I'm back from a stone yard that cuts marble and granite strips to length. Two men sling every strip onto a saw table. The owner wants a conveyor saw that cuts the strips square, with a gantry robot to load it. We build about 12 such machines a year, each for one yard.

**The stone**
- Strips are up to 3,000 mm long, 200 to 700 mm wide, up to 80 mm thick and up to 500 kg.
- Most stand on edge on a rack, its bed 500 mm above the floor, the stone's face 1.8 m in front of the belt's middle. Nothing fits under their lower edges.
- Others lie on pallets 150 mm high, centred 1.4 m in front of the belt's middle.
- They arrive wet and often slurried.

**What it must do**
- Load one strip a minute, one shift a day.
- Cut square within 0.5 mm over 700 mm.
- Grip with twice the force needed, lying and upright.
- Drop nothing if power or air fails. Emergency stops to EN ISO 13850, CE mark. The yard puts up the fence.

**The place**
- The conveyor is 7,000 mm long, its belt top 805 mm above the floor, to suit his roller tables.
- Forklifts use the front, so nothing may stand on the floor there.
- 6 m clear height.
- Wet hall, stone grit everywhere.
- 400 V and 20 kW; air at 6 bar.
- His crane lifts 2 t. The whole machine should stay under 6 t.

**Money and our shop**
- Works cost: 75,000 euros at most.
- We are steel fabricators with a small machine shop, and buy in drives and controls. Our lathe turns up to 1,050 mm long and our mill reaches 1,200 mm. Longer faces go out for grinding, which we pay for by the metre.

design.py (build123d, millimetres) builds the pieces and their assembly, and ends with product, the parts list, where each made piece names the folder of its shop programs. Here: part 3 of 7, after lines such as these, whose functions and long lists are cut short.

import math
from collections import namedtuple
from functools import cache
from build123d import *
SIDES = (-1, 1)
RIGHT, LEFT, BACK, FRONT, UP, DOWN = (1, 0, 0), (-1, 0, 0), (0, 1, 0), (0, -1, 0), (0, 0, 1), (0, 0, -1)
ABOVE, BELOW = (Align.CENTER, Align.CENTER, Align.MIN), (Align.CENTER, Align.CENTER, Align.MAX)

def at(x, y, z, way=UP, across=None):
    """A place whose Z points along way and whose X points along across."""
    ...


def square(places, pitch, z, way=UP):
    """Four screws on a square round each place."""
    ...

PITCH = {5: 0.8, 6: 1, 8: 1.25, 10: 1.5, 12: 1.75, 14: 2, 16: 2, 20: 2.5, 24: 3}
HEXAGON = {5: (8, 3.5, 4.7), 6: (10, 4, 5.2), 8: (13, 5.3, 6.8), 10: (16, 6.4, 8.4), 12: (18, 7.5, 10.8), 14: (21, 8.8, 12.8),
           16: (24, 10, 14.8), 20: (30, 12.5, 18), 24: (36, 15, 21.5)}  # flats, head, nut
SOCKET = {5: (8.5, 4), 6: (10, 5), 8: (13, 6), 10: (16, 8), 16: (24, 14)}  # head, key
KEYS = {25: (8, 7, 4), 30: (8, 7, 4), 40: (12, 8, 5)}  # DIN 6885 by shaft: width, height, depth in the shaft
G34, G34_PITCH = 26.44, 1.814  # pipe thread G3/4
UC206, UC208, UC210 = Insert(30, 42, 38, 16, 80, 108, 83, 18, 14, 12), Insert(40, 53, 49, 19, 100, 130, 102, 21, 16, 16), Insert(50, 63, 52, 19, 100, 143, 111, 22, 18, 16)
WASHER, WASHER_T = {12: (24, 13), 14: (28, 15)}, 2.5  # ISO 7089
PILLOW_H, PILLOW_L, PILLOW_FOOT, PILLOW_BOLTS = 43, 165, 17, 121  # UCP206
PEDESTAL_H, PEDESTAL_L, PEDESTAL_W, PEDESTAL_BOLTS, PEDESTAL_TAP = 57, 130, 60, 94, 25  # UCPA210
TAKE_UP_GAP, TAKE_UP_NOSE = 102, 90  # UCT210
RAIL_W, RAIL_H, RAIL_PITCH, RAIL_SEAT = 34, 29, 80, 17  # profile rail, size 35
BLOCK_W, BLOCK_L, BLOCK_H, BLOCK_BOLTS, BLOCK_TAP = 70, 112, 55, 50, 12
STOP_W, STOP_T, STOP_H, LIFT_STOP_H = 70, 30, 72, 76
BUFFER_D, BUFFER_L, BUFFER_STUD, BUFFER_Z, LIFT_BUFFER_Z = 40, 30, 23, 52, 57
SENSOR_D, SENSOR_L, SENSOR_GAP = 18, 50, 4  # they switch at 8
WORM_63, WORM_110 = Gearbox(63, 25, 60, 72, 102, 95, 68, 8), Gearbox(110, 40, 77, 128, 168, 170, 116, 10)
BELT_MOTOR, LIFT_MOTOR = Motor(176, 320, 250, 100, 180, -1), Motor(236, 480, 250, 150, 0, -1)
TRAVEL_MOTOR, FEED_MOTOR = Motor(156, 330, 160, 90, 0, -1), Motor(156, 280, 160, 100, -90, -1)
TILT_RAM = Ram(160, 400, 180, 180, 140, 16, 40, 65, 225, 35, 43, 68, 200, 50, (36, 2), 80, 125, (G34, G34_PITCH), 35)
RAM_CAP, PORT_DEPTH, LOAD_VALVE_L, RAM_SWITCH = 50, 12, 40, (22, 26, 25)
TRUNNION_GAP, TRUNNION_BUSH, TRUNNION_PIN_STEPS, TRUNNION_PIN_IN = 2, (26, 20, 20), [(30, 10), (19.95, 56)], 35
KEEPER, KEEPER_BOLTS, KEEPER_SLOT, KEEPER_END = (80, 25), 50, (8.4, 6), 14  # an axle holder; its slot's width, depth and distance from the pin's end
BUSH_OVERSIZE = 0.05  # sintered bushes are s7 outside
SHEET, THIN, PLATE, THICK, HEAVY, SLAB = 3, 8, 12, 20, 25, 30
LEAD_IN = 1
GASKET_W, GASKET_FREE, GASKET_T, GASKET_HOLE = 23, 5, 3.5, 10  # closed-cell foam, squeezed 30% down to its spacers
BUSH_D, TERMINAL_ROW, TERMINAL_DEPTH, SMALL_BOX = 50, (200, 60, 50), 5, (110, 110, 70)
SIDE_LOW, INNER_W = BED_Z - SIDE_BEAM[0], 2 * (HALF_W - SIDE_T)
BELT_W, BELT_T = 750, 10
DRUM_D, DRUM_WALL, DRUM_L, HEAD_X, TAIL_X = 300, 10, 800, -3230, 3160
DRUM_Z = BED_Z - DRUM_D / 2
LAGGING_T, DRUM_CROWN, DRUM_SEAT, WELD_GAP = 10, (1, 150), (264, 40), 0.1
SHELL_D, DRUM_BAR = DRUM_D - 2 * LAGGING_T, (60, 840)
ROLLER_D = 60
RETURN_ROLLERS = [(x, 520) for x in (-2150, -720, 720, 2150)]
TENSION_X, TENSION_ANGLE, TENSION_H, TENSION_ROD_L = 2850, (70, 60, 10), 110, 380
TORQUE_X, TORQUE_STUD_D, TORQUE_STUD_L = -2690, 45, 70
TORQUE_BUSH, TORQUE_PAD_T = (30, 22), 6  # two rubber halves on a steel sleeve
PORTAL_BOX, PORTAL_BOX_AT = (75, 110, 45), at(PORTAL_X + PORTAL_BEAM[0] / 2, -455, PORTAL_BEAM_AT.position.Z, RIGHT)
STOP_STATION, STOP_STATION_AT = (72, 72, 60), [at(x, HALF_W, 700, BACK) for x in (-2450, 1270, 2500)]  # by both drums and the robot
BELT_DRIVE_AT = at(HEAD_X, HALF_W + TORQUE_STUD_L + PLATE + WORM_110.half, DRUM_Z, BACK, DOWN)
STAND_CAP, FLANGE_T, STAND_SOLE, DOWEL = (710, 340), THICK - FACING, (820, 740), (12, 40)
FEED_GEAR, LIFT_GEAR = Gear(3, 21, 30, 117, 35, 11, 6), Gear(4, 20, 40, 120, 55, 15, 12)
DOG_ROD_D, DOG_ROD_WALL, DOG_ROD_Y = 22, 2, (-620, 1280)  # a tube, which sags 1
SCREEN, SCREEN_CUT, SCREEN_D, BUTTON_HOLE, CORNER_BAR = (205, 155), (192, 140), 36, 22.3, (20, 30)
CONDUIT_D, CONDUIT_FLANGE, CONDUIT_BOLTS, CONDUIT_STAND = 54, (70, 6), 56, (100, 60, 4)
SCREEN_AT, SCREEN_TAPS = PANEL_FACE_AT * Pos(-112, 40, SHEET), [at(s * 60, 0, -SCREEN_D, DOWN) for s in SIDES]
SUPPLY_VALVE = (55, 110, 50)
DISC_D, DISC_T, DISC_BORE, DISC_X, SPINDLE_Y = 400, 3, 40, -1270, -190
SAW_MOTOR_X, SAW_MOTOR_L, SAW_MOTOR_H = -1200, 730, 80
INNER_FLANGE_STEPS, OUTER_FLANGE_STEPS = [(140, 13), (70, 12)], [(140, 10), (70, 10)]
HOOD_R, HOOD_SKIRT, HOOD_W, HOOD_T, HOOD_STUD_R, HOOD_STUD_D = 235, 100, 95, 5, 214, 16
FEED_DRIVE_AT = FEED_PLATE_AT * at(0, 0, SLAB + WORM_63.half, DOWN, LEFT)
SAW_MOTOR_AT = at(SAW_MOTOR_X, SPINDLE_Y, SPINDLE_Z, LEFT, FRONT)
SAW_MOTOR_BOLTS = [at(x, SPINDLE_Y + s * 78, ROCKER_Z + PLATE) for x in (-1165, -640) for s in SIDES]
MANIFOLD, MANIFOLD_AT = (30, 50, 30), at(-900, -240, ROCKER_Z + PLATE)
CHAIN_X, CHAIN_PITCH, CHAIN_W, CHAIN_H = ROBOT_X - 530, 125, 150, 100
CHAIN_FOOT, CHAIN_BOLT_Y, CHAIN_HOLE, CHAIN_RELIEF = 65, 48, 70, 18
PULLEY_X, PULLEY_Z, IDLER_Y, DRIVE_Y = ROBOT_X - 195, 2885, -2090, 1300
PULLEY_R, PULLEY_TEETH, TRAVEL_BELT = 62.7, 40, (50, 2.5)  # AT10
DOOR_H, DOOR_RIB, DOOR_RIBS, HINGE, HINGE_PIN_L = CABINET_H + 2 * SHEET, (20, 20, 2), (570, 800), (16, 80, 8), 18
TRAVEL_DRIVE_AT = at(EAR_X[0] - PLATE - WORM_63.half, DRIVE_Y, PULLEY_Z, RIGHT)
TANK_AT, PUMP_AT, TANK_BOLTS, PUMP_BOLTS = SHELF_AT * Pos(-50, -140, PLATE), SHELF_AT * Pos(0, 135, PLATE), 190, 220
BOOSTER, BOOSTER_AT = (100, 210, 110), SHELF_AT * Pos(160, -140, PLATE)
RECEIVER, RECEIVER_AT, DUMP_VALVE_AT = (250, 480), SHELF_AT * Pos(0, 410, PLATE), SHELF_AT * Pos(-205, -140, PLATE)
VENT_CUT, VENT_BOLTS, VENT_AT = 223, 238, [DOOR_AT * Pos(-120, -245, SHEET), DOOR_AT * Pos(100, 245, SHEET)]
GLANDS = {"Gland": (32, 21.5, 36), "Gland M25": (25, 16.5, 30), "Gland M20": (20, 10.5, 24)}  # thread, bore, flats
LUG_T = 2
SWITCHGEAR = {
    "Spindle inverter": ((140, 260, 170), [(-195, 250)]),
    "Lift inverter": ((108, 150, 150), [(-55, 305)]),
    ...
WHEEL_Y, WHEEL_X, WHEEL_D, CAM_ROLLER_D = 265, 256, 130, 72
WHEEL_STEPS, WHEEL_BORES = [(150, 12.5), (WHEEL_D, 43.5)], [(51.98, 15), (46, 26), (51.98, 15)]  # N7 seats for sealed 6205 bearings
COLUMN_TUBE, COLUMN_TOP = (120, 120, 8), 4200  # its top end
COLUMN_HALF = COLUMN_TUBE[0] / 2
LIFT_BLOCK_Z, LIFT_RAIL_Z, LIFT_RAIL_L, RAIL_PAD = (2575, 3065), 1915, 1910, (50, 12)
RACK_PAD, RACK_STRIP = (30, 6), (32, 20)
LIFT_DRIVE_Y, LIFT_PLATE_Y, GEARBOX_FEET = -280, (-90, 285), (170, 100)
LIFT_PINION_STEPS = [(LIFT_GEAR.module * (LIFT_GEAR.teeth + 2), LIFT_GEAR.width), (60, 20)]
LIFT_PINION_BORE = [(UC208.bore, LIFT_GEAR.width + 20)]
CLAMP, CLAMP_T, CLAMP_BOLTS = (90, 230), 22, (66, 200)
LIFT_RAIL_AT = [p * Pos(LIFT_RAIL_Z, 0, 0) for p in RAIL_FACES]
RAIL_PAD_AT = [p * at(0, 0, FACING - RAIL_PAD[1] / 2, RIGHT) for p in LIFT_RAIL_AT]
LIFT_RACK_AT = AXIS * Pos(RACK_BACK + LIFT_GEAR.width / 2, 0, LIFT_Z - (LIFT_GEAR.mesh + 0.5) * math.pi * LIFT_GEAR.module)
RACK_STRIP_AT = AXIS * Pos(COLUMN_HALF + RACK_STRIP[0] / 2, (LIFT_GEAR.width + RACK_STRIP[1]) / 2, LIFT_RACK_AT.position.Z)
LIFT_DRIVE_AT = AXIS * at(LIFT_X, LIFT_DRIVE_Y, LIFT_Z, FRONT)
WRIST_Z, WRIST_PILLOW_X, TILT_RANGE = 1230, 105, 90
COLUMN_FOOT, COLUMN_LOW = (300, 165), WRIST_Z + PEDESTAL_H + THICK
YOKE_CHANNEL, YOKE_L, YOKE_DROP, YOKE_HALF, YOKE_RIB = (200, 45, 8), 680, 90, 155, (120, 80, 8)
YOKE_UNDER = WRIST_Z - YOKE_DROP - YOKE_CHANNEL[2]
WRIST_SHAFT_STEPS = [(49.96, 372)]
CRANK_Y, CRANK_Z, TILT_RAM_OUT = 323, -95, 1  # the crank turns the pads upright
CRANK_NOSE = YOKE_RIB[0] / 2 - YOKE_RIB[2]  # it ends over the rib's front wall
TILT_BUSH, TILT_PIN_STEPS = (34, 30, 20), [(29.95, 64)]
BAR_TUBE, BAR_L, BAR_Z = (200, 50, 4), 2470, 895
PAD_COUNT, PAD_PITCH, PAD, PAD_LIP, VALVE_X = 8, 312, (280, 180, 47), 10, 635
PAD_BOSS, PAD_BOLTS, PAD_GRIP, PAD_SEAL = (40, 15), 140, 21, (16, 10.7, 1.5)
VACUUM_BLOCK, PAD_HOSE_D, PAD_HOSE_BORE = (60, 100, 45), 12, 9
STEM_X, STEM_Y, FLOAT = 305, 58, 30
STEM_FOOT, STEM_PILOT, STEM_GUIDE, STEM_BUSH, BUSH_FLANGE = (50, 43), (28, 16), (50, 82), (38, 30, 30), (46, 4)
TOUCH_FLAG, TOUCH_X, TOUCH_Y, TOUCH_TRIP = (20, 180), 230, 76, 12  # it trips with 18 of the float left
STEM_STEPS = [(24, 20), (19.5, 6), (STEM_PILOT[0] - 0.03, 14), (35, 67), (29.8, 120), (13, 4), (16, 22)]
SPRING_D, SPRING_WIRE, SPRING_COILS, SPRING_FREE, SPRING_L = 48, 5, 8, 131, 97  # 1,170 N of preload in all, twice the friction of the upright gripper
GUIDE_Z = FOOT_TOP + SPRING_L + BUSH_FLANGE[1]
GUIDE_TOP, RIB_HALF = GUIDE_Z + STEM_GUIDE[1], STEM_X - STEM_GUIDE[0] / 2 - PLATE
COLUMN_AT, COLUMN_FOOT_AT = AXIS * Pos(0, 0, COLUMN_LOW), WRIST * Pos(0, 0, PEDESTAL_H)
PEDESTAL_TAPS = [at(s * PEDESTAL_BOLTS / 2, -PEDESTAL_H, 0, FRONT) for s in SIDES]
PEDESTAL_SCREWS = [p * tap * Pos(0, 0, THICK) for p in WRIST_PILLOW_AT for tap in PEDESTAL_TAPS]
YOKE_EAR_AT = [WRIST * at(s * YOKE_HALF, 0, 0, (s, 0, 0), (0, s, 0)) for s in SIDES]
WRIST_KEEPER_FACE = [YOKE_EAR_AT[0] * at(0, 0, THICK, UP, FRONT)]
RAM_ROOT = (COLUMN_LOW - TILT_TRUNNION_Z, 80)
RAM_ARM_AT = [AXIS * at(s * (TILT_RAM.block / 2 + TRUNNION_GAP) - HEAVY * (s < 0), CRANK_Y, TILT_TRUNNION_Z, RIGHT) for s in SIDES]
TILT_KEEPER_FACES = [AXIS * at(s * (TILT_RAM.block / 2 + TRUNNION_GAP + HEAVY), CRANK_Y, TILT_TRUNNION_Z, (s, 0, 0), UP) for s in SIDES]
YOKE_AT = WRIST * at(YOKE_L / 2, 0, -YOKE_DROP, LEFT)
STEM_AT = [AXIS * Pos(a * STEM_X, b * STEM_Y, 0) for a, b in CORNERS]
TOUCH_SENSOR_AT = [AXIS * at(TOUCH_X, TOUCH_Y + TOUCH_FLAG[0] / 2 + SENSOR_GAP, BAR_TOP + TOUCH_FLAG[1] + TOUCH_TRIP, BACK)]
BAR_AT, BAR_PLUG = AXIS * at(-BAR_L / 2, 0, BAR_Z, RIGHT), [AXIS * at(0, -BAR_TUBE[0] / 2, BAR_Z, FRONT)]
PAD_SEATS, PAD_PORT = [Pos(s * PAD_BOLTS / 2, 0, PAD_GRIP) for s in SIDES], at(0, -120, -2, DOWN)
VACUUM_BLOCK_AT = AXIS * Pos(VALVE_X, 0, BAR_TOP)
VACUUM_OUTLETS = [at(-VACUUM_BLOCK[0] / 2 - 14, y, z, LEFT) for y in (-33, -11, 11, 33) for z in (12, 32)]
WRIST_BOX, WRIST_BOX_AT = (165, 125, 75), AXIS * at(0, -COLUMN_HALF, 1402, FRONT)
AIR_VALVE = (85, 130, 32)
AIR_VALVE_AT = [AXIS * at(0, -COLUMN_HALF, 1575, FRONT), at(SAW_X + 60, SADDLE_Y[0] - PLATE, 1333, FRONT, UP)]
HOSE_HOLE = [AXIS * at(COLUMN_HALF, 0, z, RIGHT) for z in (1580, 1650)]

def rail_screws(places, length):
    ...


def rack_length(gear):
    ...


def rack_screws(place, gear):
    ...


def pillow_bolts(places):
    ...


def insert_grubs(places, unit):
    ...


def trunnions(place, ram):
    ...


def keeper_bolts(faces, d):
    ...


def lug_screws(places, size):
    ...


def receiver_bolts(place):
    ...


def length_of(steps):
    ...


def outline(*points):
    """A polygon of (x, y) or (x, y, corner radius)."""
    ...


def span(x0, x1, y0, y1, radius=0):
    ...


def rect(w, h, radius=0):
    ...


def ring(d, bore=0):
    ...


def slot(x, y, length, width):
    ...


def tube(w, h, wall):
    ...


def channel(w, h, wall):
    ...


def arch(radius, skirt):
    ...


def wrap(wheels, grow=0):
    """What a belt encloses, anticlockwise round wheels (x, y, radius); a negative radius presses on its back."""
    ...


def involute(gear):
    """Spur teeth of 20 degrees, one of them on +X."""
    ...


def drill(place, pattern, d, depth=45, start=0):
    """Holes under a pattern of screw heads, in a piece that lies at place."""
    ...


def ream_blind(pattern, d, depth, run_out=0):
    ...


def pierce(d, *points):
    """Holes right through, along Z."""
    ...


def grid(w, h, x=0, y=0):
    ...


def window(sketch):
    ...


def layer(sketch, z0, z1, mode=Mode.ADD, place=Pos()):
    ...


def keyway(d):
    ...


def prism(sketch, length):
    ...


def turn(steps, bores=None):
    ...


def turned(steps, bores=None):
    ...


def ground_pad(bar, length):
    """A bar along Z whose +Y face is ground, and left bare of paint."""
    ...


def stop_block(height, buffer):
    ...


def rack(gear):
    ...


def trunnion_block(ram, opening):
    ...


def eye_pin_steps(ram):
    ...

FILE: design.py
def make_lift_pinion():
    with BuildPart() as pinion:
        turn(LIFT_PINION_STEPS, LIFT_PINION_BORE)
        layer(involute(LIFT_GEAR), -1, 300, Mode.INTERSECT)
        keyway(UC208.bore)
        drill(Pos(), [at(0, 30, LIFT_GEAR.width + 10, BACK)], 6, 20)
    return pinion.part


# ---- Column, wrist and gripper
def make_column():
    with BuildPart() as column:
        extrude(tube(*COLUMN_TUBE), COLUMN_TOP - COLUMN_LOW)
        drill(COLUMN_AT, rail_screws(LIFT_RAIL_AT, LIFT_RAIL_L), 8)
        drill(COLUMN_AT, lug_screws([WRIST_BOX_AT], WRIST_BOX) + lug_screws(AIR_VALVE_AT[:1], AIR_VALVE), 5)
        drill(COLUMN_AT, HOSE_HOLE, BUSH_D, 20)
        drill(COLUMN_AT, [WRIST_BOX_AT], 40, 20)
        drill(COLUMN_AT, AIR_VALVE_AT[:1], BUSH_D, 20)  # for the valve's rear ports
    return column.part


def make_column_foot():
    with BuildPart() as foot:
        extrude(rect(*COLUMN_FOOT, 10), THICK)
        drill(COLUMN_FOOT_AT, PEDESTAL_SCREWS, 17)
    return foot.part


def make_bearing_stop():
    """Takes the tilt cylinder's thrust off the pillow block's bolts."""
    return prism(span(-PEDESTAL_W / 2, PEDESTAL_W / 2, -16, 0), PLATE)


def make_column_cap():
    with BuildPart() as cap:
        extrude(rect(*COLUMN_TUBE[:2], 16), THIN)
        pierce(CHAIN_HOLE)
        pierce(8, (0, -CHAIN_BOLT_Y), (0, CHAIN_BOLT_Y))
    return cap.part


def make_rack_strip():
    with BuildPart() as strip:
        extrude(rect(*RACK_STRIP), rack_length(LIFT_GEAR))
        drill(RACK_STRIP_AT, rack_screws(LIFT_RACK_AT, LIFT_GEAR), 8, 65)
    return strip.part


def make_rack_pad():
    with BuildPart() as pad:
        ground_pad(RACK_PAD, rack_length(LIFT_GEAR))
    return pad.part


def make_rail_pad():
    with BuildPart() as pad:
        ground_pad(RAIL_PAD, LIFT_RAIL_L)
        drill(RAIL_PAD_AT[0], rail_screws(LIFT_RAIL_AT[:1], LIFT_RAIL_L), 8)
    return pad.part


def make_lift_stop():
    return stop_block(LIFT_STOP_H, LIFT_BUFFER_Z)


def make_lift_rack():
    return rack(LIFT_GEAR)


def make_ram_bridge():
    half = TILT_RAM.block / 2 + TRUNNION_GAP + HEAVY + 10
    return prism(span(-half, half, -RAM_ROOT[1], -RAM_ROOT[0], 6), SLAB)


def make_ram_arm():
    root = COLUMN_HALF + SLAB - CRANK_Y
    with BuildPart() as arm:
        extrude(outline((root, RAM_ROOT[0]), (45, -38, 30), (45, 50, 20), (root, RAM_ROOT[1])), HEAVY)
        pierce(TILT_BUSH[1])
        drill(RAM_ARM_AT[1], keeper_bolts(TILT_KEEPER_FACES[1:], TILT_BUSH[1]), 10)
    return arm.part


def make_tilt_trunnion():
    with BuildPart() as block:
        trunnion_block(TILT_RAM, TILT_RAM.collar + 10)
        drill(Pos(), trunnions(Pos(), TILT_RAM), TILT_BUSH[0], TILT_RAM.block / 2 - 10)
    return block.part


def kept_pin(steps):
    (width, depth), radius = KEEPER_SLOT, round(steps[0][0]) / 2
    with BuildPart() as pin:
        turn(steps)
        layer(span(radius - depth, radius, -radius, radius), KEEPER_END - width / 2, KEEPER_END + width / 2, Mode.SUBTRACT)
    return pin.part


def make_tilt_pin():
    return kept_pin(TILT_PIN_STEPS)


def make_keeper():
    with BuildPart() as keeper:
        extrude(rect(*KEEPER, 4), THIN)
        pierce(11, (-KEEPER_BOLTS / 2, 0), (KEEPER_BOLTS / 2, 0))
    return keeper.part


def make_eye_spacer():
    """Centres the rod eye in a fork that is wide enough for the rod to swing into."""
    return prism(ring(TILT_RAM.pin + 20, TILT_RAM.pin + 0.5), PLATE)


def make_tilt_eye_pin():
    return turned(eye_pin_steps(TILT_RAM))


def make_wrist_shaft():
    return kept_pin(WRIST_SHAFT_STEPS)

def make_yoke():
    with BuildPart() as yoke:
        extrude(channel(*YOKE_CHANNEL), YOKE_L)
        drill(YOKE_AT, [p * Pos(0, 0, WRIST_Z - YOKE_DROP) for p in STEM_AT], STEM_GUIDE[0])
        drill(YOKE_AT, TOUCH_SENSOR_AT, SENSOR_D, SENSOR_L, -SENSOR_L)
    return yoke.part


def make_yoke_rib():
    return prism(tube(*YOKE_RIB), 2 * RIB_HALF)


def make_rib_end():
    """Shuts the torsion box, and ties it to both stem guides and to the channel's flanges."""
    half, flange = YOKE_CHANNEL[0] / 2 - YOKE_CHANNEL[2], YOKE_CHANNEL[1] - YOKE_CHANNEL[2]
    side = [(half, 0), (half, -flange), (YOKE_RIB[0] / 2 + 5, -YOKE_RIB[1] - 5)]
    return prism(outline(*side, *[(-x, y) for x, y in side[::-1]]), PLATE)


def make_yoke_ear():
    with BuildPart() as ear:
        extrude(outline((-90, -YOKE_DROP), (90, -YOKE_DROP), (42, 52, 40), (-42, 52, 40)), THICK)
        pierce(UC210.bore)
        drill(YOKE_EAR_AT[0], keeper_bolts(WRIST_KEEPER_FACE, UC210.bore), 10)
    return ear.part


def make_tilt_crank():
    low, top, edge = -YOKE_DROP - CRANK_Z, -20 - CRANK_Z, YOKE_CHANNEL[0] / 2 - CRANK_Y
    with BuildPart() as crank:
        extrude(outline((-CRANK_Y - CRANK_NOSE, low), (edge, low), (edge, low - 40), (40, -40, 32), (40, 40, 32), (-100, top), (60 - CRANK_Y, top), (-CRANK_Y - CRANK_NOSE, low + 25)), PLATE)
        pierce(TILT_RAM.pin)
    return crank.part


def make_stem_guide():
    return prism(ring(STEM_GUIDE[0], STEM_BUSH[0]), STEM_GUIDE[1])


def make_stem():
    with BuildPart() as stem:
        turn(STEM_STEPS)
        drill(Pos(), [at(20, 0, 90, RIGHT)], 8)  # for a tommy bar
    return stem.part


def make_stem_foot():
    with BuildPart() as foot:
        extrude(ring(STEM_FOOT[0]), STEM_FOOT[1])
        pierce(STEM_STEPS[0][0])
        ream_blind([Pos(0, 0, STEM_FOOT[1])], *STEM_PILOT)
    return foot.part


def make_stem_seat():
    """Carries the moment of an upright strip from the bar's side walls to two stems."""
    return prism(rect(110, BAR_TUBE[0] - 4 * BAR_TUBE[2], 8), PLATE)


def make_guide_tie():
    return prism(span(STEM_GUIDE[0] / 2 - STEM_Y, STEM_Y - STEM_GUIDE[0] / 2, 5, YOKE_UNDER - GUIDE_Z), PLATE)


def make_stem_spring():
    return prism(ring(SPRING_D, SPRING_D - 2 * SPRING_WIRE), SPRING_L)


def make_stop_washer():
    return prism(ring(42, 17), HOOD_T)


def make_gripper_bar():
    with BuildPart() as bar:
        extrude(tube(*BAR_TUBE), BAR_L)
        drill(BAR_AT, lug_screws([VACUUM_BLOCK_AT], VACUUM_BLOCK), 5, 20)
        drill(BAR_AT, BAR_PLUG, 10, 20)  # vents the tube while its caps are welded on
    return bar.part


def make_bar_cap():
    return prism(rect(*BAR_TUBE[:2], 8), SHEET)


def make_pad_boss():
    return prism(ring(PAD_BOSS[0], 10), PAD_BOSS[1])


def make_touch_flag():
    return prism(ring(TOUCH_FLAG[0]), TOUCH_FLAG[1])


# ---- Bought: standard fasteners, which carry their designation as a label
def hexagon(flats):
    with BuildSketch() as sketch:
        RegularPolygon(flats / 2, 6, major_radius=False)
    return sketch.sketch


def named(part, label):
    part.label = label
    return part


@cache
def make_bolt(d, length):
    with BuildPart() as bolt:
        extrude(hexagon(HEXAGON[d][0]), HEXAGON[d][1])
        layer(ring(d), -length, 0)
    return named(bolt.part, f"ISO4017 M{d}x{length}")


@cache
def make_screw(d, length):
    with BuildPart() as screw:
        extrude(ring(SOCKET[d][0]), d)
        layer(ring(d), -length, 0)
        layer(hexagon(SOCKET[d][1]), 0.45 * d, d, Mode.SUBTRACT)
    return named(screw.part, f"ISO4762 M{d}x{length}")


@cache
def make_nut(d):
    with BuildPart() as nut:
        extrude(hexagon(HEXAGON[d][0]), HEXAGON[d][2])
        pierce(d)
    return named(nut.part, f"ISO4032 M{d}")


@cache
def make_lock_nut(d):
    flats, _, height = HEXAGON[d]
    with BuildPart() as nut:
        extrude(hexagon(flats), height)
        layer(ring(0.9 * flats), height, height + 0.3 * d)
        pierce(d)
    return named(nut.part, f"ISO7040 M{d}")


def make_washer(d):
    return named(prism(ring(*WASHER[d]), WASHER_T), f"ISO7089 M{d}")


def make_thin_nut(d, flats, height):
    with BuildPart() as nut:
        extrude(hexagon(flats), height)
        pierce(d)
    return nut.part


@cache
def make_grub():
    with BuildPart() as grub:
        layer(ring(6), -5, 0)
        layer(ring(4), -6, -5)
        layer(hexagon(3), -3, 0, Mode.SUBTRACT)
    return named(grub.part, "ISO4026 M6x6")


def make_tension_rod():
    return named(prism(ring(16), -TENSION_ROD_L), f"ROD M16x{TENSION_ROD_L}")


def make_dowel():
    d, length = DOWEL
    return named(prism(ring(d), length), f"ISO2338 {d}x{length}")


def make_key(d, length):
    width, height, _ = KEYS[d]
    return prism(slot(0, 0, length, width), height)


def key_at(shaft, d, key):
    return shaft * at(d / 2 - KEYS[d][2], 0, key[0], RIGHT, UP)


def make_bush(d, bore, length):
    return turned([(d + BUSH_OVERSIZE, length)], [(bore, length)])


def make_stem_bush():
    (d, bore, length), (flange, thickness) = STEM_BUSH, BUSH_FLANGE
    with BuildPart() as bush:
        layer(ring(d + BUSH_OVERSIZE, bore), thickness - length, 0)
        extrude(ring(flange, bore), thickness)
        chamfer(bush.edges().group_by(Axis.Z)[0], LEAD_IN / 2)
    return bush.part


def make_tilt_bush():
    d, bore, length = TILT_BUSH
    return prism(ring(d + BUSH_OVERSIZE, bore), -length)


def make_pad_seal():
    return prism(ring(*PAD_SEAL[:2]), PAD_SEAL[2])


def make_wheel_bearing(d, bore):
    return prism(ring(d, bore), WHEEL_BORES[0][1])


# ---- Bought: bearings and guides
def insert_seat(unit):
    pierce(unit.ring + 0.1)
    layer(ring(unit.ring + 14.1), -6.05, 6.05, Mode.SUBTRACT)


@cache
def make_insert(unit):
    """The inner ring with its ball row."""
    with BuildPart() as insert:
        layer(ring(unit.ring, unit.bore), -unit.short, unit.width - unit.short)
        layer(ring(unit.ring + 14, unit.bore), -6, 6)
        drill(Pos(), insert_grubs([Pos()], unit), 6, 12, -2)
    return insert.part


def make_flange_housing(unit):
    with BuildPart() as housing:
        layer(rect(unit.flange, unit.flange, 13), -unit.back, unit.foot - unit.back)
        layer(ring(unit.hub), -unit.back, 12)
        pierce(unit.hole, *grid(unit.bolts, unit.bolts))
        layer(ring(7), 0, 10, place=at(0, unit.hub / 2 - 1, 4, BACK))  # grease nipple
        insert_seat(unit)
    return housing.part


@cache
def make_pillow_housing():
    with BuildPart() as housing:
        layer(span(-PILLOW_L / 2, PILLOW_L / 2, -PILLOW_H, PILLOW_FOOT - PILLOW_H), -24, 24)
        layer(arch(UC206.hub / 2, PILLOW_H), -13, 13)
        drill(Pos(), pillow_bolts([Pos()]), 17)
        insert_seat(UC206)
    return housing.part


def make_pedestal_housing():
    with BuildPart() as housing:
        layer(span(-PEDESTAL_L / 2, PEDESTAL_L / 2, -PEDESTAL_H, 14 - PEDESTAL_H), -PEDESTAL_W / 2, PEDESTAL_W / 2)
        layer(arch(59, PEDESTAL_H), -18, 18)
        drill(Pos(), PEDESTAL_TAPS, 16, PEDESTAL_TAP)
        insert_seat(UC210)
    return housing.part


def make_take_up_housing():
    with BuildPart() as housing:
        layer(rect(90, 117, 6), -18, 18)
        layer(ring(UC210.hub), -24, 24)
        layer(span(-TAKE_UP_NOSE, 0, -41, 41, 10), -18, 18)
        for s in SIDES:
            layer(span(-60, 60, s * TAKE_UP_GAP / 2, s * 70), -7.6, 7.6, Mode.SUBTRACT)
        window(span(-62, -52, -24, 24))
        drill(Pos(), [at(-TAKE_UP_NOSE, 0, 0, LEFT)], 16, 30)
        insert_seat(UC210)
    return housing.part


def make_roller_axle():
    with BuildPart() as axle:
        layer(ring(20), -INNER_W / 2, INNER_W / 2)
        for s in SIDES:
            layer(ring(40), s * 420 - 6, s * 420 + 6)  # ball bearings
        drill(Pos(), [at(0, 0, s * INNER_W / 2, (0, 0, s)) for s in SIDES], 10, 20)
    return axle.part


def make_roller_shell():
    with BuildPart() as shell:
        layer(ring(ROLLER_D, 20.2), -435, 435)
        chamfer(shell.edges().filter_by(GeomType.CIRCLE).sort_by(SortBy.RADIUS)[-2:], 3)
        layer(ring(40.1), -426.1, 426.1, Mode.SUBTRACT)
        layer(ring(ROLLER_D - 8), -410, 410, Mode.SUBTRACT)
    return shell.part


def rail_profile(play=0):
    w = RAIL_W / 2 + play
    half = [(w, 0), (w, 10), (w - 4, 14), (w - 4, 18), (w, 22), (w, RAIL_H + play)]
    return outline(*half, *[(-x, y) for x, y in half[::-1]])


def make_rail(length):
    with BuildPart() as rail:
        extrude(Plane.YZ * rail_profile(), length)
        drill(Pos(), rail_screws([Pos()], length), 9)
        drill(Pos(), rail_screws([Pos()], length), 14, 20, -20)
    return rail.part


@cache
def make_guide_block():
    with BuildPart() as block:
        layer(rect(80, BLOCK_W), 7.5, BLOCK_H)
        layer(rect(BLOCK_L, BLOCK_W - 2), 8, BLOCK_H - 2)  # end caps and wipers
        extrude(Plane.YZ * rail_profile(0.04), BLOCK_L, both=True, mode=Mode.SUBTRACT)
        drill(Pos(), square([Pos()], BLOCK_BOLTS, BLOCK_H), 8, BLOCK_TAP)
    return block.part


def make_cam_stud():
    with BuildPart() as stud:
        layer(ring(20), -38, 0)
        layer(ring(44), 0, 22)
        layer(ring(36), 22, 72)
        layer(ring(44), 72, 76)
        layer(hexagon(12), 68, 76, Mode.SUBTRACT)
    return stud.part


def make_cam_roller():
    return turned([(CAM_ROLLER_D, 49.8)], [(36.1, 49.8)])


def make_buffer():
    with BuildPart() as buffer:
        extrude(ring(BUFFER_D), BUFFER_L)
        layer(ring(8), -BUFFER_STUD, 0)
    return buffer.part


def make_rod_plug():
    with BuildPart() as cap:
        extrude(ring(DOG_ROD_D), SHEET)
        layer(ring(DOG_ROD_D - 2 * DOG_ROD_WALL), -12, 0)
    return cap.part


# ---- Bought: drives
def make_conveyor_belt():
    (x0, z0), (x1, z1) = RETURN_ROLLERS[0], RETURN_ROLLERS[-1]
    back = -ROLLER_D / 2 - BELT_T
    wheels = [(HEAD_X, 0, DRUM_D / 2), (x0, z0 - DRUM_Z, back), (x1, z1 - DRUM_Z, back), (TAIL_X, 0, DRUM_D / 2)]
    with BuildPart() as belt:
        extrude(wrap(wheels, BELT_T), BELT_W / 2, both=True)
        window(wrap(wheels))
    return belt.part


def make_drum_lagging():
    """Ground to a crown on the drum's own journals, so that it runs true and the belt tracks."""
    drop, run = DRUM_CROWN
    end = [(SHELL_D / 2 + 0.05, 0), (DRUM_D / 2 - drop, 0), (DRUM_D / 2, run)]
    with BuildPart() as lagging:  # its diamond grooves are not drawn
        revolve(Plane.XZ * outline(*end, *[(x, DRUM_L - z) for x, z in end[::-1]]), Axis.Z)
    return lagging.part


def make_torque_bush():
    with BuildPart() as bush:
        extrude(ring(*TORQUE_BUSH), PLATE / 2)
        layer(ring(TORQUE_STUD_D, TORQUE_BUSH[1]), PLATE / 2, PLATE / 2 + TORQUE_PAD_T)
    return bush.part


def make_torque_sleeve():
    return prism(ring(TORQUE_BUSH[1], 16.5), -PLATE - 2 * TORQUE_PAD_T)


def make_travel_belt():
    wheels = [(IDLER_Y, 0, PULLEY_R), (DRIVE_Y, 0, PULLEY_R)]
    with BuildPart() as belt:
        extrude(wrap(wheels, TRAVEL_BELT[1]), TRAVEL_BELT[0] / 2, both=True)
        window(wrap(wheels))
    return belt.part


def make_belt_clamp():
    with BuildPart() as clamp:
        extrude(rect(CLAMP[0] - 5, CLAMP[1]), CLAMP_T)  # its teeth hold both ends of the belt from below; they are not drawn
        pierce(9, *grid(*CLAMP_BOLTS))
    return clamp.part


PULLEY_GRUB = at(0, UC206.bore / 2 + 6, -42, BACK)


def make_pulley():
    with BuildPart() as pulley:
        layer(ring(2 * PULLEY_R), -28, 28)
        with PolarLocations(PULLEY_R, PULLEY_TEETH):
            Box(5, 5, 56, mode=Mode.SUBTRACT)
        for z in (-32, 28):
            layer(ring(140), z, z + 4)
        layer(ring(56), -52, -32)
        pierce(UC206.bore)
        keyway(UC206.bore)
        drill(Pos(), [PULLEY_GRUB], 6, 20, -10)
    return pulley.part


def motor_flange(box, motor):
    """The motor's flange on the gearbox: Z runs out along the motor, Y toward its terminal box."""
    return Pos(-box.nose, box.centres, 0) * Rot(motor.turn, 0, 0) * at(0, 0, 0, LEFT, UP)


BELT_MOTOR_AT, LIFT_MOTOR_AT = BELT_DRIVE_AT * motor_flange(WORM_110, BELT_MOTOR), LIFT_DRIVE_AT * motor_flange(WORM_110, LIFT_MOTOR)
TRAVEL_MOTOR_AT, FEED_MOTOR_AT = TRAVEL_DRIVE_AT * motor_flange(WORM_63, TRAVEL_MOTOR), FEED_DRIVE_AT * motor_flange(WORM_63, FEED_MOTOR)


def gearbox_taps(box):
    faces = [p for s in SIDES for p in square([Pos()], box.bolts, s * box.half, (0, 0, s))]
    feet = [at(x, -box.foot, z, FRONT) for x, z in grid(*GEARBOX_FEET)] if box == WORM_110 else []
    return faces, feet


def make_gear_case(box, motor):
    """Output along Z; the worm runs along X."""
    a, body, flange = box.centres, box.half - 14, motor_flange(box, motor)
    faces, feet = gearbox_taps(box)
    with BuildPart() as case:
        layer(span(-box.foot, box.foot, -box.foot, box.top, 14), 6 - box.half, box.half - 6)
        for s in SIDES:
            side = at(0, 0, 0, (0, 0, s), (s, 0, 0))
            layer(span(14 - box.foot, box.foot - 14, 24 - box.foot, box.top - 14, 12), body, box.half, Mode.SUBTRACT, side)
            for slant in (-45, 45, 90):
                layer(rect(2 * box.foot - 10 if slant == 90 else 2.5 * box.foot, 8), body, box.half - 7, place=side * Rot(0, 0, slant))  # ribs
            layer(ring(1.75 * box.bolts), body, box.half, place=side)
        layer(ring(0.95 * a), -box.nose - box.foot - 10, 0, place=flange)
        layer(ring(motor.flange), -14, 0, place=flange)
        layer(ring(1.7 * a), -0.3 * a, 0.3 * a, Mode.SUBTRACT)  # oil room
        layer(ring(0.5 * a), -box.nose - 0.8 * a, 0, Mode.SUBTRACT, flange)
        pierce(1.5 * box.bore + 0.1)
        drill(Pos(), faces, box.screw, 18)
        if feet:
            drill(Pos(), feet, 12, 22)
    return case.part


@cache
def make_worm_wheel(box):
    with BuildPart() as wheel:
        layer(ring(1.5 * box.bore), -box.half, box.half)
        layer(ring(1.9 * box.bore), 0.1 - 0.3 * box.centres, 0.3 * box.centres - 0.1)
        layer(ring(1.6 * box.centres - 0.4), -0.17 * box.centres, 0.17 * box.centres)
        pierce(box.bore)
        keyway(box.bore)
    return wheel.part


def motor_gland(motor):
    return at(motor.side * (motor.box / 2 + 16), motor.d / 2 + 24, 0.16 * motor.length + motor.box / 2, (motor.side, 0, 0))


def encoder_plug(motor):
    return at(motor.side * (motor.d / 2 + 10), 0, 0.85 * motor.length, (motor.side, 0, 0))


def make_motor(motor):
    d, length = motor.d, motor.length
    with BuildPart() as case:
        layer(ring(motor.flange), 0, 12)
        layer(ring(0.72 * d), 12, 0.1 * length)
        layer(ring(0.96 * d), 0.1 * length, 0.16 * length)
        layer(ring(0.86 * d), 0.16 * length, 0.6 * length)
        with Locations((0, 0, 0.16 * length)), PolarLocations(0.45 * d, 28):
            Box(0.09 * d, 4, 0.44 * length, align=ABOVE)  # fins
        layer(ring(d), 0.6 * length, length)  # cowl over brake, fan and encoder
        fillet(case.edges().group_by(Axis.Z)[-1], 0.1 * d)
        for place in PolarLocations(motor.flange / 2 - 13, 4, 45):
            layer(hexagon(16), 12, 18, place=place)
        lid = at(0, 0.4 * d, 0.16 * length + motor.box / 2, BACK)
        layer(rect(motor.box, motor.box, 10), 0, 0.1 * d + 42, place=lid)
        layer(rect(motor.box + 6, motor.box + 6, 12), 0.1 * d + 42, 0.1 * d + 52, place=lid)
        layer(hexagon(24), -17, 0, place=motor_gland(motor))
        layer(ring(14), -12, 0, place=encoder_plug(motor))  # keyed M12 socket
        layer(ring(0.5 * d), 0.14 * length, 0.56 * length, Mode.SUBTRACT)
        layer(ring(0.92 * d), 0.62 * length, length - 0.06 * d, Mode.SUBTRACT)
        layer(ring(20.1), 0, 0.7 * length, Mode.SUBTRACT)
        with Locations((0, 0, length)), PolarLocations(0.27 * d, 12):
            Box(0.18 * d, 0.05 * d, 0.2 * d, mode=Mode.SUBTRACT)  # air grille
    return case.part


def make_rotor(box, motor):
    """Rotor, fan and worm."""
    with BuildPart() as rotor:
        layer(ring(20), -box.nose, 0.9 * motor.length)
        layer(ring(0.4 * box.centres), -box.nose - 0.5 * box.centres, -box.nose + 0.5 * box.centres)
        layer(ring(0.5 * motor.d - 1), 0.14 * motor.length + 0.1, 0.56 * motor.length - 0.1)
        with Locations((0, 0, 0.81 * motor.length)), PolarLocations(0, 3):
            Box(0.8 * motor.d, 3, 0.06 * motor.length)
    return rotor.part


def make_brake(motor):
    with BuildPart() as brake:
        layer(ring(0.62 * motor.d, 20.2), 0.62 * motor.length, 0.65 * motor.length)
        layer(ring(0.5 * motor.d, 20.2), 0.65 * motor.length, 0.67 * motor.length)
        layer(ring(0.62 * motor.d, 30), 0.67 * motor.length, 0.76 * motor.length)
    return brake.part


def make_encoder(motor):
    with BuildPart() as encoder:
        layer(ring(50, 20.2), 0.86 * motor.length, motor.length - 0.06 * motor.d)
    return encoder.part


SPINDLE_BEARING_Z = (-22, 2, -590)
SAW_MOTOR_GLAND = at(118, -10, -520, RIGHT)
SAW_MOTOR_TAPS = [SAW_MOTOR_AT.inverse() * p * Pos(0, 0, -PLATE) for p in SAW_MOTOR_BOLTS]


def make_saw_motor():
    """Low-profile saw motor, hung by its foot; the shaft points along Z."""
    with BuildPart() as case:
        layer(outline((-100, -110, 30), (100, -110, 30), (100, SAW_MOTOR_H, 6), (-100, SAW_MOTOR_H, 6)), -600, 0)
        for x, y in ((s * 100, y) for s in SIDES for y in (-60, -35, -10, 15, 40)):
            layer(span(x - 6, x + 6, y - 5, y + 5), -470, -50, Mode.SUBTRACT)  # cooling grooves
        layer(span(-96, 96, -106, SAW_MOTOR_H - 4, 35), -SAW_MOTOR_L, -600)
        layer(ring(120), 0, 27)
        layer(hexagon(36), -20, 0, place=SAW_MOTOR_GLAND)
        layer(ring(101), -540, -50, Mode.SUBTRACT)
        layer(ring(142), 5 - SAW_MOTOR_L, -610, Mode.SUBTRACT)
        layer(ring(50.2), -620, 30, Mode.SUBTRACT)
        for z in SPINDLE_BEARING_Z:
            layer(ring(90), z, z + 20, Mode.SUBTRACT)
        with Locations((0, 0, -SAW_MOTOR_L)), GridLocations(0, 18, 1, 5):
            Box(100, 8, 14, mode=Mode.SUBTRACT)  # air grille
        drill(Pos(), SAW_MOTOR_TAPS, 12, 25)
    return case.part


SPINDLE_SEAT = SAW_MOTOR_X - DISC_X


def make_spindle():
    with BuildPart() as spindle:
        layer(ring(50), -690, SPINDLE_SEAT - length_of(INNER_FLANGE_STEPS))
        layer(ring(100), -539.9, -50.1)
        layer(ring(DISC_BORE - 0.02), 0, SPINDLE_SEAT + 11)
        layer(slot(0, 0, 22, KEYS[DISC_BORE][0]), 0, DISC_BORE / 2 + 3, place=at(0, 0, SPINDLE_SEAT - 13, RIGHT, UP))  # key
        layer(ring(24), 0, SPINDLE_SEAT + 50)
        with Locations((0, 0, -670)), PolarLocations(0, 3):
            Box(130, 4, 40)
    return spindle.part


def make_spindle_bearing():
    return turned([(90, 20)], [(50, 20)])  # rings and balls as one


def make_disc():
    with BuildPart() as disc:
        extrude(ring(DISC_D, DISC_BORE), DISC_T)
        with PolarLocations(DISC_D / 2, 28):
            Box(40, 5, 3 * DISC_T, mode=Mode.SUBTRACT)  # gullets between the diamond segments
    return disc.part


def ram_ports(place, ram):
    """Rod end, then cap end."""
    return [place * at(0, -ram.side / 2, z, FRONT) for z in (-RAM_CAP / 2, RAM_CAP / 2 - ram.body - ram.stroke)]


def valve_seats(place, ram):
    """The rod end's load valve sits on the throttle, where there is one."""
    rod_end, cap_end = ram_ports(place, ram)
    return [rod_end * Pos(0, 0, ram.throttle), cap_end]


def ram_switches(place, ram):
    """Beside the piston at each end of its stroke."""
    return [place * Pos(0, 0, -ram.body / 2 - z) for z in (0, ram.stroke)]


def make_barrel(ram):
    length = ram.body + ram.stroke
    with BuildPart() as barrel:
        layer(ring(ram.bore + 9), -length, 0)
        for z in (-length, -RAM_CAP):
            layer(rect(ram.side, ram.side, 12), z, z + RAM_CAP)
        for x, y in grid(ram.bolts, ram.bolts):
            layer(ring(ram.screw + 2), RAM_CAP - length, -RAM_CAP, place=Pos(x, y, 0))  # tie rods
        layer(ring(ram.collar), 0, 34)
        layer(ring(ram.bore), RAM_CAP - length, -RAM_CAP, Mode.SUBTRACT)
        layer(ring(ram.rod + 0.1), -RAM_CAP, 34, Mode.SUBTRACT)
        drill(Pos(), square([Pos()], ram.bolts, 0), ram.screw, 24)
        drill(Pos(), ram_ports(Pos(), ram), ram.port[0], PORT_DEPTH + 2)
    return barrel.part


def switch_grubs(places, ram):
    return [p * at(-(ram.bolts + ram.screw + 2) / 2 - 6, ram.bolts / 2, 0, LEFT) for p in places]


def make_ram_switch(ram):
    """A set screw holds its bracket on a tie rod."""
    reach, width, length = RAM_SWITCH
    rod = Pos(-ram.bolts / 2, ram.bolts / 2)
    with BuildPart() as switch:
        layer(ring(ram.screw + 10), -length / 2, length / 2, place=rod)
        layer(span(-reach, 0, THIN - width, THIN), -length / 2, length / 2, place=rod)
        window(rod * ring(ram.screw + 2))
        pierce(ram.bore + 10)
        drill(Pos(), switch_grubs([Pos()], ram), 6, reach, -12)
    return switch.part


def make_load_valve(ram):
    """Lets air out of the cylinder only while the other line is under pressure."""
    with BuildPart() as valve:
        layer(ring(ram.port[0]), -PORT_DEPTH, 0)
        extrude(hexagon(round(ram.port[0]) + 6), LOAD_VALVE_L - 12)
        layer(ring(18), LOAD_VALVE_L - 12, LOAD_VALVE_L)
    return valve.part


def make_throttle(ram):
    """Meters the air into the rod end, so that it does not drive a strip that sinks by its own weight; the way out is free."""
    flats = round(ram.port[0]) + 6
    with BuildPart() as throttle:
        layer(ring(ram.port[0]), -PORT_DEPTH, 0)
        extrude(hexagon(flats), ram.throttle)
        layer(ring(12), 0, flats, place=at(0, 0, 10, LEFT))  # needle screw with its lock nut
        drill(Pos(), [Pos(0, 0, ram.throttle)], ram.port[0], PORT_DEPTH + 2)
    return throttle.part


def rod_thread(ram):
    return ram.shoulder, ram.shoulder + 2 * ram.thread[0]


def make_rod_nut(ram):
    d = ram.thread[0]
    return make_thin_nut(d, math.ceil(1.5 * d), d / 2)


def make_piston_rod(ram):
    """Piston and rod, drawn in."""
    with BuildPart() as rod:
        layer(ring(ram.bore - 0.1), RAM_CAP - ram.body - ram.stroke, -RAM_CAP - ram.stroke)
        layer(ring(ram.rod), -RAM_CAP - ram.stroke, rod_thread(ram)[0])
        layer(ring(ram.thread[0]), *rod_thread(ram))
    return rod.part


def make_rod_eye(ram):
    shoulder, tip, pin = ram.reach - ram.shank, rod_thread(ram)[1], at(0, 0, ram.reach, RIGHT)
    with BuildPart() as eye:
        layer(hexagon(ram.eye + 4), shoulder, shoulder + 15)
        layer(ring(ram.eye + 2), shoulder, tip + 8)
        layer(ring(ram.eye - 6), tip, ram.reach)
        layer(ring(2.3 * ram.pin), -ram.eye / 2, ram.eye / 2, place=pin)
        layer(ring(ram.pin), -ram.eye, ram.eye, Mode.SUBTRACT, pin)
        layer(ring(ram.thread[0]), shoulder, tip + 4, Mode.SUBTRACT)
    return eye.part


# ---- Bought: vacuum, air and water
def make_suction_pad():
    (length, width, height), elbow = PAD, PAD_PORT * at(0, 0, -16, FRONT)
    with BuildPart() as pad:
        loft([Pos(0, 0, z) * slot(0, 0, length - less, width - less) for z, less in ((-12, 70), (14, 24), (height - 10, 0), (height, 0))], ruled=True)
        layer(ring(16), -8, 60, place=elbow)
        layer(ring(18), -16, 0, place=PAD_PORT)
        layer(slot(0, 0, PAD_BOLTS + 56, 56), -12, 0, Mode.SUBTRACT)
        layer(slot(0, 0, length - 2 * PAD_LIP, width - 2 * PAD_LIP), height - 8, height, Mode.SUBTRACT)
        for y, run in ((20, 240), (40, 220), (60, 180)):
            for s in SIDES:
                layer(slot(0, s * y, run, 12), height - 8, height - 3)  # treads that press through the film of water
        drill(Pos(), PAD_SEATS, 10.5)
        drill(Pos(), PAD_SEATS, 20, height, -height)
        layer(ring(14), 8, height, Mode.SUBTRACT)
        layer(ring(PAD_HOSE_BORE), -5, 120, Mode.SUBTRACT, elbow)
        drill(Pos(), [PAD_PORT], PAD_HOSE_BORE + 1, 14)
    return pad.part


def make_vacuum_valve():
    with BuildPart() as valve:
        layer(ring(G34), -13, 0)
        extrude(hexagon(36), 14)
        layer(rect(56, 56, 6), 14, 85)
        layer(ring(30), 85, 130)
        layer(rect(36, 44, 4), 28, 75, place=at(0, 0, 52, BACK))  # coils and vacuum switch
        pierce(19)
    return valve.part


def make_vacuum_manifold():
    w, h, d = VACUUM_BLOCK
    with BuildPart() as block:
        lugs(VACUUM_BLOCK)
        extrude(rect(w, h, 3), d)
        for place in VACUUM_OUTLETS:
            layer(ring(18), -14, 0, place=place)
        drill(Pos(), VACUUM_OUTLETS, PAD_HOSE_BORE, 25)
        layer(span(6 - w / 2, -16, 8 - h / 2, h / 2 - 8), 6, d - 6, Mode.SUBTRACT)
        layer(rect(w - 12, h - 16), 6, d - 15, Mode.SUBTRACT)
        drill(Pos(), [Pos(0, 0, d)], G34, 15)
    return block.part


TANK_PORTS = [at(0, 125, z, BACK) for z in (660, 450)]  # to the pump, through the float; from the gripper
RECEIVER_PORTS = [Pos(x, 0, RECEIVER[0] + 70) for x in (120, -120, 0)]  # in, out, relief valve


def make_vacuum_tank():
    with BuildPart() as tank:
        layer(ring(200), 40, 760)
        fillet(tank.edges().filter_by(GeomType.CIRCLE), 50)
        layer(ring(140, 130), 0, 60)
        extrude(rect(TANK_BOLTS + 30, TANK_BOLTS + 30, 15), THIN)
        for port in TANK_PORTS:
            layer(hexagon(41), -30, 0, place=port)
        layer(ring(194), 90, 710, Mode.SUBTRACT)
        drill(Pos(), TANK_PORTS, 22)
        pierce(11, *grid(TANK_BOLTS, TANK_BOLTS))
    return tank.part


def make_vacuum_pump():
    shaft = at(0, 0, 125, RIGHT)
    with BuildPart() as pump:
        extrude(rect(PUMP_BOLTS + 30, PUMP_BOLTS + 30, 15), THIN)
        layer(rect(180, 130), 0, 60)
        layer(rect(180, 190, 30), -230, -10, place=shaft)
        layer(ring(150), -10, 170, place=shaft)
        for k in range(8):
            layer(rect(174, 4), 10, 170, place=shaft * Rot(0, 0, 22.5 * k))
        layer(ring(176), 170, 250, place=shaft)
        layer(span(40, 130, -45, 45, 8), 190, 255)
        layer(hexagon(41), 215, 250, place=Pos(-50, 0, 0))
        pierce(11, *grid(PUMP_BOLTS, PUMP_BOLTS))
    return pump.part


def make_air_booster():
    w, length, h = BOOSTER
    bore = at(0, 0, h / 2, BACK)
    with BuildPart() as booster:
        lugs(BOOSTER)
        layer(ring(w - 20), -length / 2, length / 2, place=bore)
        for z0, z1 in ((-length / 2, 20 - length / 2), (-25, 25), (length / 2 - 20, length / 2)):
            layer(rect(w, h, 8), z0, z1, place=bore)
        for s in SIDES:
            layer(hexagon(22), h, h + 20, place=Pos(s * 28, 0, 0))  # G1/2 in and out
    return booster.part


def make_air_receiver():
    d, length = RECEIVER
    axis = at(0, 0, d / 2 + 50, RIGHT)
    with BuildPart() as receiver:
        layer(ring(d), -length / 2, length / 2, place=axis)
        fillet(receiver.edges().filter_by(GeomType.CIRCLE), 60)
        for s in SIDES:
            extrude(span(s * 150, s * 235, -115, 115, 8), THIN)
            extrude(span(s * 150, s * 156, -80, 80), 100)
        for port in RECEIVER_PORTS:
            layer(hexagon(27), -22, 0, place=port)
        layer(ring(d - 6), 50 - length / 2, length / 2 - 50, Mode.SUBTRACT, axis)
        drill(Pos(), receiver_bolts(Pos()), 11)
    return receiver.part


def make_supply_valve():
    w, h, d = SUPPLY_VALVE
    with BuildPart() as valve:
        lugs(SUPPLY_VALVE)
        extrude(rect(w, h - 30, 6), d)
        layer(hexagon(32), -h / 2, h / 2, place=at(0, 0, d / 2, BACK))  # ports
        layer(ring(36), d, d + 45)  # coil or knob
    return valve.part


def make_water_manifold():
    w, h, d = MANIFOLD
    with BuildPart() as block:
        lugs(MANIFOLD)
        extrude(rect(w, h, 2), d)
        for place, bore in ((at(0, 0, 16, RIGHT), 14), (at(0, -12, 16, LEFT), 8), (at(0, 12, 16, LEFT), 8)):
            layer(ring(bore + 3), 0, w, place=place)  # hose tails
            layer(ring(bore), 0, w, Mode.SUBTRACT, place)
        layer(rect(16, h - 10), 7, 25, Mode.SUBTRACT)
    return block.part


def make_nozzle():
    with BuildPart() as nozzle:
        layer(ring(10), -20, 0)
        extrude(hexagon(17), 8)
        layer(ring(12), 8, 26)
        pierce(6)
    return nozzle.part


# ---- Bought: cable chains
def chain_cheeks(z, inner):
    """The round laps at one end of a link."""
    y = CHAIN_W / 2 - (16 if inner else 8)
    for s in SIDES:
        layer(ring(CHAIN_H), y + 0.5 * (not inner), y + 8 - 0.5 * inner, place=at(0, 0, z, (0, s, 0)))
    layer(ring(32), -CHAIN_W, CHAIN_W, Mode.SUBTRACT, at(0, 0, z, BACK))


def chain_walls(z0, z1, laps):
    for s in SIDES:
        layer(span(-CHAIN_H / 2, CHAIN_H / 2, s * (CHAIN_W / 2 - 16), s * CHAIN_W / 2), z0, z1)
    for z, inner in laps:
        y = CHAIN_W / 2 - (8 if inner else 16)
        for s in SIDES:
            layer(ring(CHAIN_H + 2), y - 0.5, y + 8.5, Mode.SUBTRACT, at(0, 0, z, (0, s, 0)))
        chain_cheeks(z, inner)


@cache
def make_chain_link():
    with BuildPart() as link:
        chain_walls(CHAIN_RELIEF, CHAIN_PITCH - CHAIN_RELIEF, [(0, False), (CHAIN_PITCH, True)])
        for s in SIDES:
            layer(span(s * (CHAIN_H / 2 - 8), s * CHAIN_H / 2, 16 - CHAIN_W / 2, CHAIN_W / 2 - 16), CHAIN_PITCH / 2 - 22, CHAIN_PITCH / 2 + 22)
    return link.part


@cache
def make_chain_end():
    with BuildPart() as end:
        extrude(rect(CHAIN_H, CHAIN_W), THIN)
        pierce(CHAIN_HOLE)
        pierce(9, (0, -CHAIN_BOLT_Y), (0, CHAIN_BOLT_Y))
        chain_walls(THIN, CHAIN_FOOT - CHAIN_RELIEF, [(CHAIN_FOOT, True)])
    return end.part


def make_chain_pin():
    return prism(ring(32), 17)


# ---- Bought: electrics
def make_sensor():
    with BuildPart() as sensor:
        extrude(ring(SENSOR_D), SENSOR_L - 8)
        layer(ring(14), SENSOR_L - 8, SENSOR_L)  # keyed M12 socket
    return sensor.part


def lugs(size):
    extrude(rect(min(size[0], 40), size[1] + 36, 4), 4)
    drill(Pos(), lug_screws([Pos()], size), 5.5)


def make_switchgear(name):
    w, h, d = size = SWITCHGEAR[name][0]
    pitch = 5.2 if name == "Signal terminals" else 15
    with BuildPart() as unit:
        lugs(size)
        extrude(rect(w, h, 3), 0.7 * d)
        layer(rect(w, h - 36, 3), 0.7 * d, d)
        layer(span(-0.3 * w, 0.3 * w, 0, 0.15 * h), d - 1, d, Mode.SUBTRACT)  # display or toggles
        with Locations((0, 0, 0.7 * d)), GridLocations(pitch, h - 18, int(w / pitch), 2):
            Box(min(7, pitch - 2), 7, 2 * TERMINAL_DEPTH, mode=Mode.SUBTRACT)  # terminals
    return unit.part


def make_junction_box(size):
    w, h, d = size
    with BuildPart() as box:
        lugs(size)
        extrude(rect(w - 4, h - 4, 8), d - 20)
        layer(rect(w, h, 10), d - 20, d)
        chamfer(box.edges().group_by(Axis.Z)[-1], 2)
        drill(Pos(), [Pos(x, y, d) for x, y in grid(w - 24, h - 24)], 9, 2)  # lid screws
        layer(rect(w - 10, h - 10, 6), 4, d - 4, Mode.SUBTRACT)
        layer(span(-0.35 * w, 0.35 * w, -45, -20), 4, 35)  # terminals
        if size in (WRIST_BOX, PORTAL_BOX):
            layer(ring(25), 0, 4, Mode.SUBTRACT)  # rear gland
    return box.part


def make_air_valve():
    w, h, d = AIR_VALVE
    with BuildPart() as valve:
        lugs(AIR_VALVE)
        extrude(rect(w, h, 4), 10)
        layer(rect(40, 60, 3), 10, d)
        for s in SIDES:
            layer(span(-14, 14, s * 30, s * 62, 3), 10, d - 4)  # coils
    return valve.part


def button_body():
    layer(ring(29), 0, 8)
    layer(ring(22), -18, 0)
    layer(rect(14, 14), -45, -18)


def make_button():
    with BuildPart() as button:
        button_body()
        layer(ring(23), 8, 13)
    return button.part


def make_selector():
    with BuildPart() as selector:
        button_body()
        layer(rect(8, 28, 3), 8, 26)
    return selector.part


def make_stop_button():
    with BuildPart() as button:
        button_body()
        layer(ring(70), 0, 1.5)
        layer(ring(20), 8, 20)
        layer(ring(40), 20, 38)
        fillet(button.edges().group_by(Axis.Z)[-1], 7)
    return button.part


def make_stop_station():
    with BuildPart() as box:
        lugs(STOP_STATION)
        extrude(rect(*STOP_STATION[:2], 6), STOP_STATION[2])
        layer(rect(STOP_STATION[0] - 6, STOP_STATION[1] - 6, 3), 4, STOP_STATION[2] - 3, Mode.SUBTRACT)
    return box.part


def make_stop_station_head():
    with BuildPart() as head:
        extrude(ring(29), 20)
        layer(ring(40), 20, 38)
        fillet(head.edges().group_by(Axis.Z)[-1], 7)
    return head.part


def make_isolator():
    with BuildPart() as isolator:
        layer(rect(60, 70, 4), -60 - SHEET, -SHEET)
        layer(ring(22), -SHEET, 10)
    return isolator.part


def make_isolator_knob():
    with BuildPart() as knob:
        extrude(ring(66), 14)
        layer(rect(14, 60, 5), 14, 36)
        layer(ring(22), 0, 11, Mode.SUBTRACT)
    return knob.part


def make_earth_lug():
    with BuildPart() as lug:
        extrude(ring(12), LUG_T)
        extrude(span(0, 20, -4, 4), LUG_T)
        pierce(6.4)
    return lug.part


def make_gasket_spacer():
    return prism(ring(GASKET_HOLE, 6.4), GASKET_T)


def make_button_nut():
    return prism(ring(29, 22), 6)

def make_screen():
    with BuildPart() as screen:
        extrude(rect(*SCREEN, 6), 7)
        layer(rect(150, 105), 5.5, 7, Mode.SUBTRACT)
        layer(rect(SCREEN_CUT[0] - 1, SCREEN_CUT[1] - 1, 2), -SCREEN_D, 0)
        drill(Pos(), SCREEN_TAPS, 5, 12)
    return screen.part


def make_screen_glass():
    return prism(rect(150, 105), 1)


def make_screen_clamp():
    with BuildPart() as clamp:
        layer(rect(SCREEN[0] + 8, 40), -SCREEN_D - SHEET, -SHEET)
        layer(rect(SCREEN[0] + 2, 40), -SCREEN_D, -SHEET, Mode.SUBTRACT)
        drill(Pos(), SCREEN_TAPS, 5.5, start=-SHEET)
    return clamp.part


def make_exit_filter():
    with BuildPart() as grille:
        extrude(rect(VENT_BOLTS + 17, VENT_BOLTS + 17, 6), 4)
        layer(rect(VENT_CUT - 1, VENT_CUT - 1, 6), -8, 22)
        with GridLocations(0, 22, 1, 9):
            Box(VENT_CUT - 20, 16, 60, mode=Mode.SUBTRACT)  # louvres
        pierce(5.5, *grid(VENT_BOLTS, VENT_BOLTS))
    return grille.part


def make_filter_fan():
    with BuildPart() as fan:
        add(make_exit_filter())
        layer(ring(180, 168), -58, -8)
        layer(ring(60), -54, -8)
        for k in range(5):
            with Locations(Rot(0, 0, 72 * k) * Pos(53, 0, -33) * Rot(35, 0, 0)):
                Box(56, 40, 2)
    return fan.part


def make_cable_bush(d):
    with BuildPart() as bush:
        extrude(ring(d + 8, d - 4), SHEET)
        layer(ring(d, d - 4), -14, 0)
    return bush.part


def make_gland(name):
    thread, bore, flats = GLANDS[name]
    with BuildPart() as gland:
        layer(ring(thread), -14, 0)
        extrude(hexagon(flats), 30)
        pierce(bore)
    return gland.part


def make_gland_nut(name):
    thread, _, flats = GLANDS[name]
    return make_thin_nut(thread, flats + 3, 7)


def make_conduit_fitting():
    side, thickness = CONDUIT_FLANGE
    with BuildPart() as fitting:
        extrude(rect(side, side, 6), thickness)
        extrude(ring(CONDUIT_D + 8), 45)
        layer(ring(CONDUIT_D), 15, 45, Mode.SUBTRACT)
        pierce(BUSH_D - 4)
        pierce(5.5, *grid(CONDUIT_BOLTS, CONDUIT_BOLTS))
    return fitting.part


def make_frame_hinge():
    d, length, pin = HINGE
    with BuildPart() as half:
        layer(ring(d), -length / 2, 0)
        layer(outline((0, 0), (0, d / 2), (-11, 14), (-11, 5)), -length / 2, 0)
        extrude(ring(pin), HINGE_PIN_L)
    return half.part


def make_door_hinge():
    d, length, pin = HINGE
    with BuildPart() as half:
        extrude(ring(d), length / 2)
        extrude(outline((0, -d / 2), (0, d / 2), (-11, SHEET / 2), (-11, -SHEET / 2)), length / 2)
        extrude(ring(pin + 0.1), HINGE_PIN_L + 2, mode=Mode.SUBTRACT)
    return half.part


# ---- List of pieces
def threads(pattern, d, depth, male=False, pitch=None):
    return [{"male": male, "d": d, "pitch": pitch or PITCH[d], "from": p.position, "to": (p * Pos(0, 0, -depth)).position} for p in pattern]


def stud(d, z0, z1, pitch=None):
    return threads([Pos(0, 0, z1)], d, z1 - z0, True, pitch)


def made(material, finish, names):
    return {name: {"folder": name.lower().replace(" ", "_"), "material": material, "finish": finish} for name in names.split(", ")}


def unit(label, material, finish, grams, tapped=None):
    return {"bought": label, "material": material, "finish": finish, "grams": grams, **({"threads": tapped} if tapped else {})}


def gearmotor(name, label, box, kilos, brake=True):
    faces, feet = gearbox_taps(box)
    return {
        f"{name} gear case": unit(label, "cast iron" if feet else "aluminium", RED, 750 * kilos[0], threads(faces, box.screw, 18) + threads(feet, 12, 22)),
        f"{name} worm wheel": unit(label, "bronze", "steel", 250 * kilos[0]),
        f"{name} motor": unit(label, "aluminium", RED, 700 * kilos[1]),
        f"{name} rotor": unit(label, "steel", "black plastic", 300 * kilos[1]),
        f"{name} encoder": unit(label, "aluminium", "black plastic", 200),
        **({f"{name} brake": unit(label, "steel", "zinc steel", 150 * kilos[1])} if brake else {}),
    }
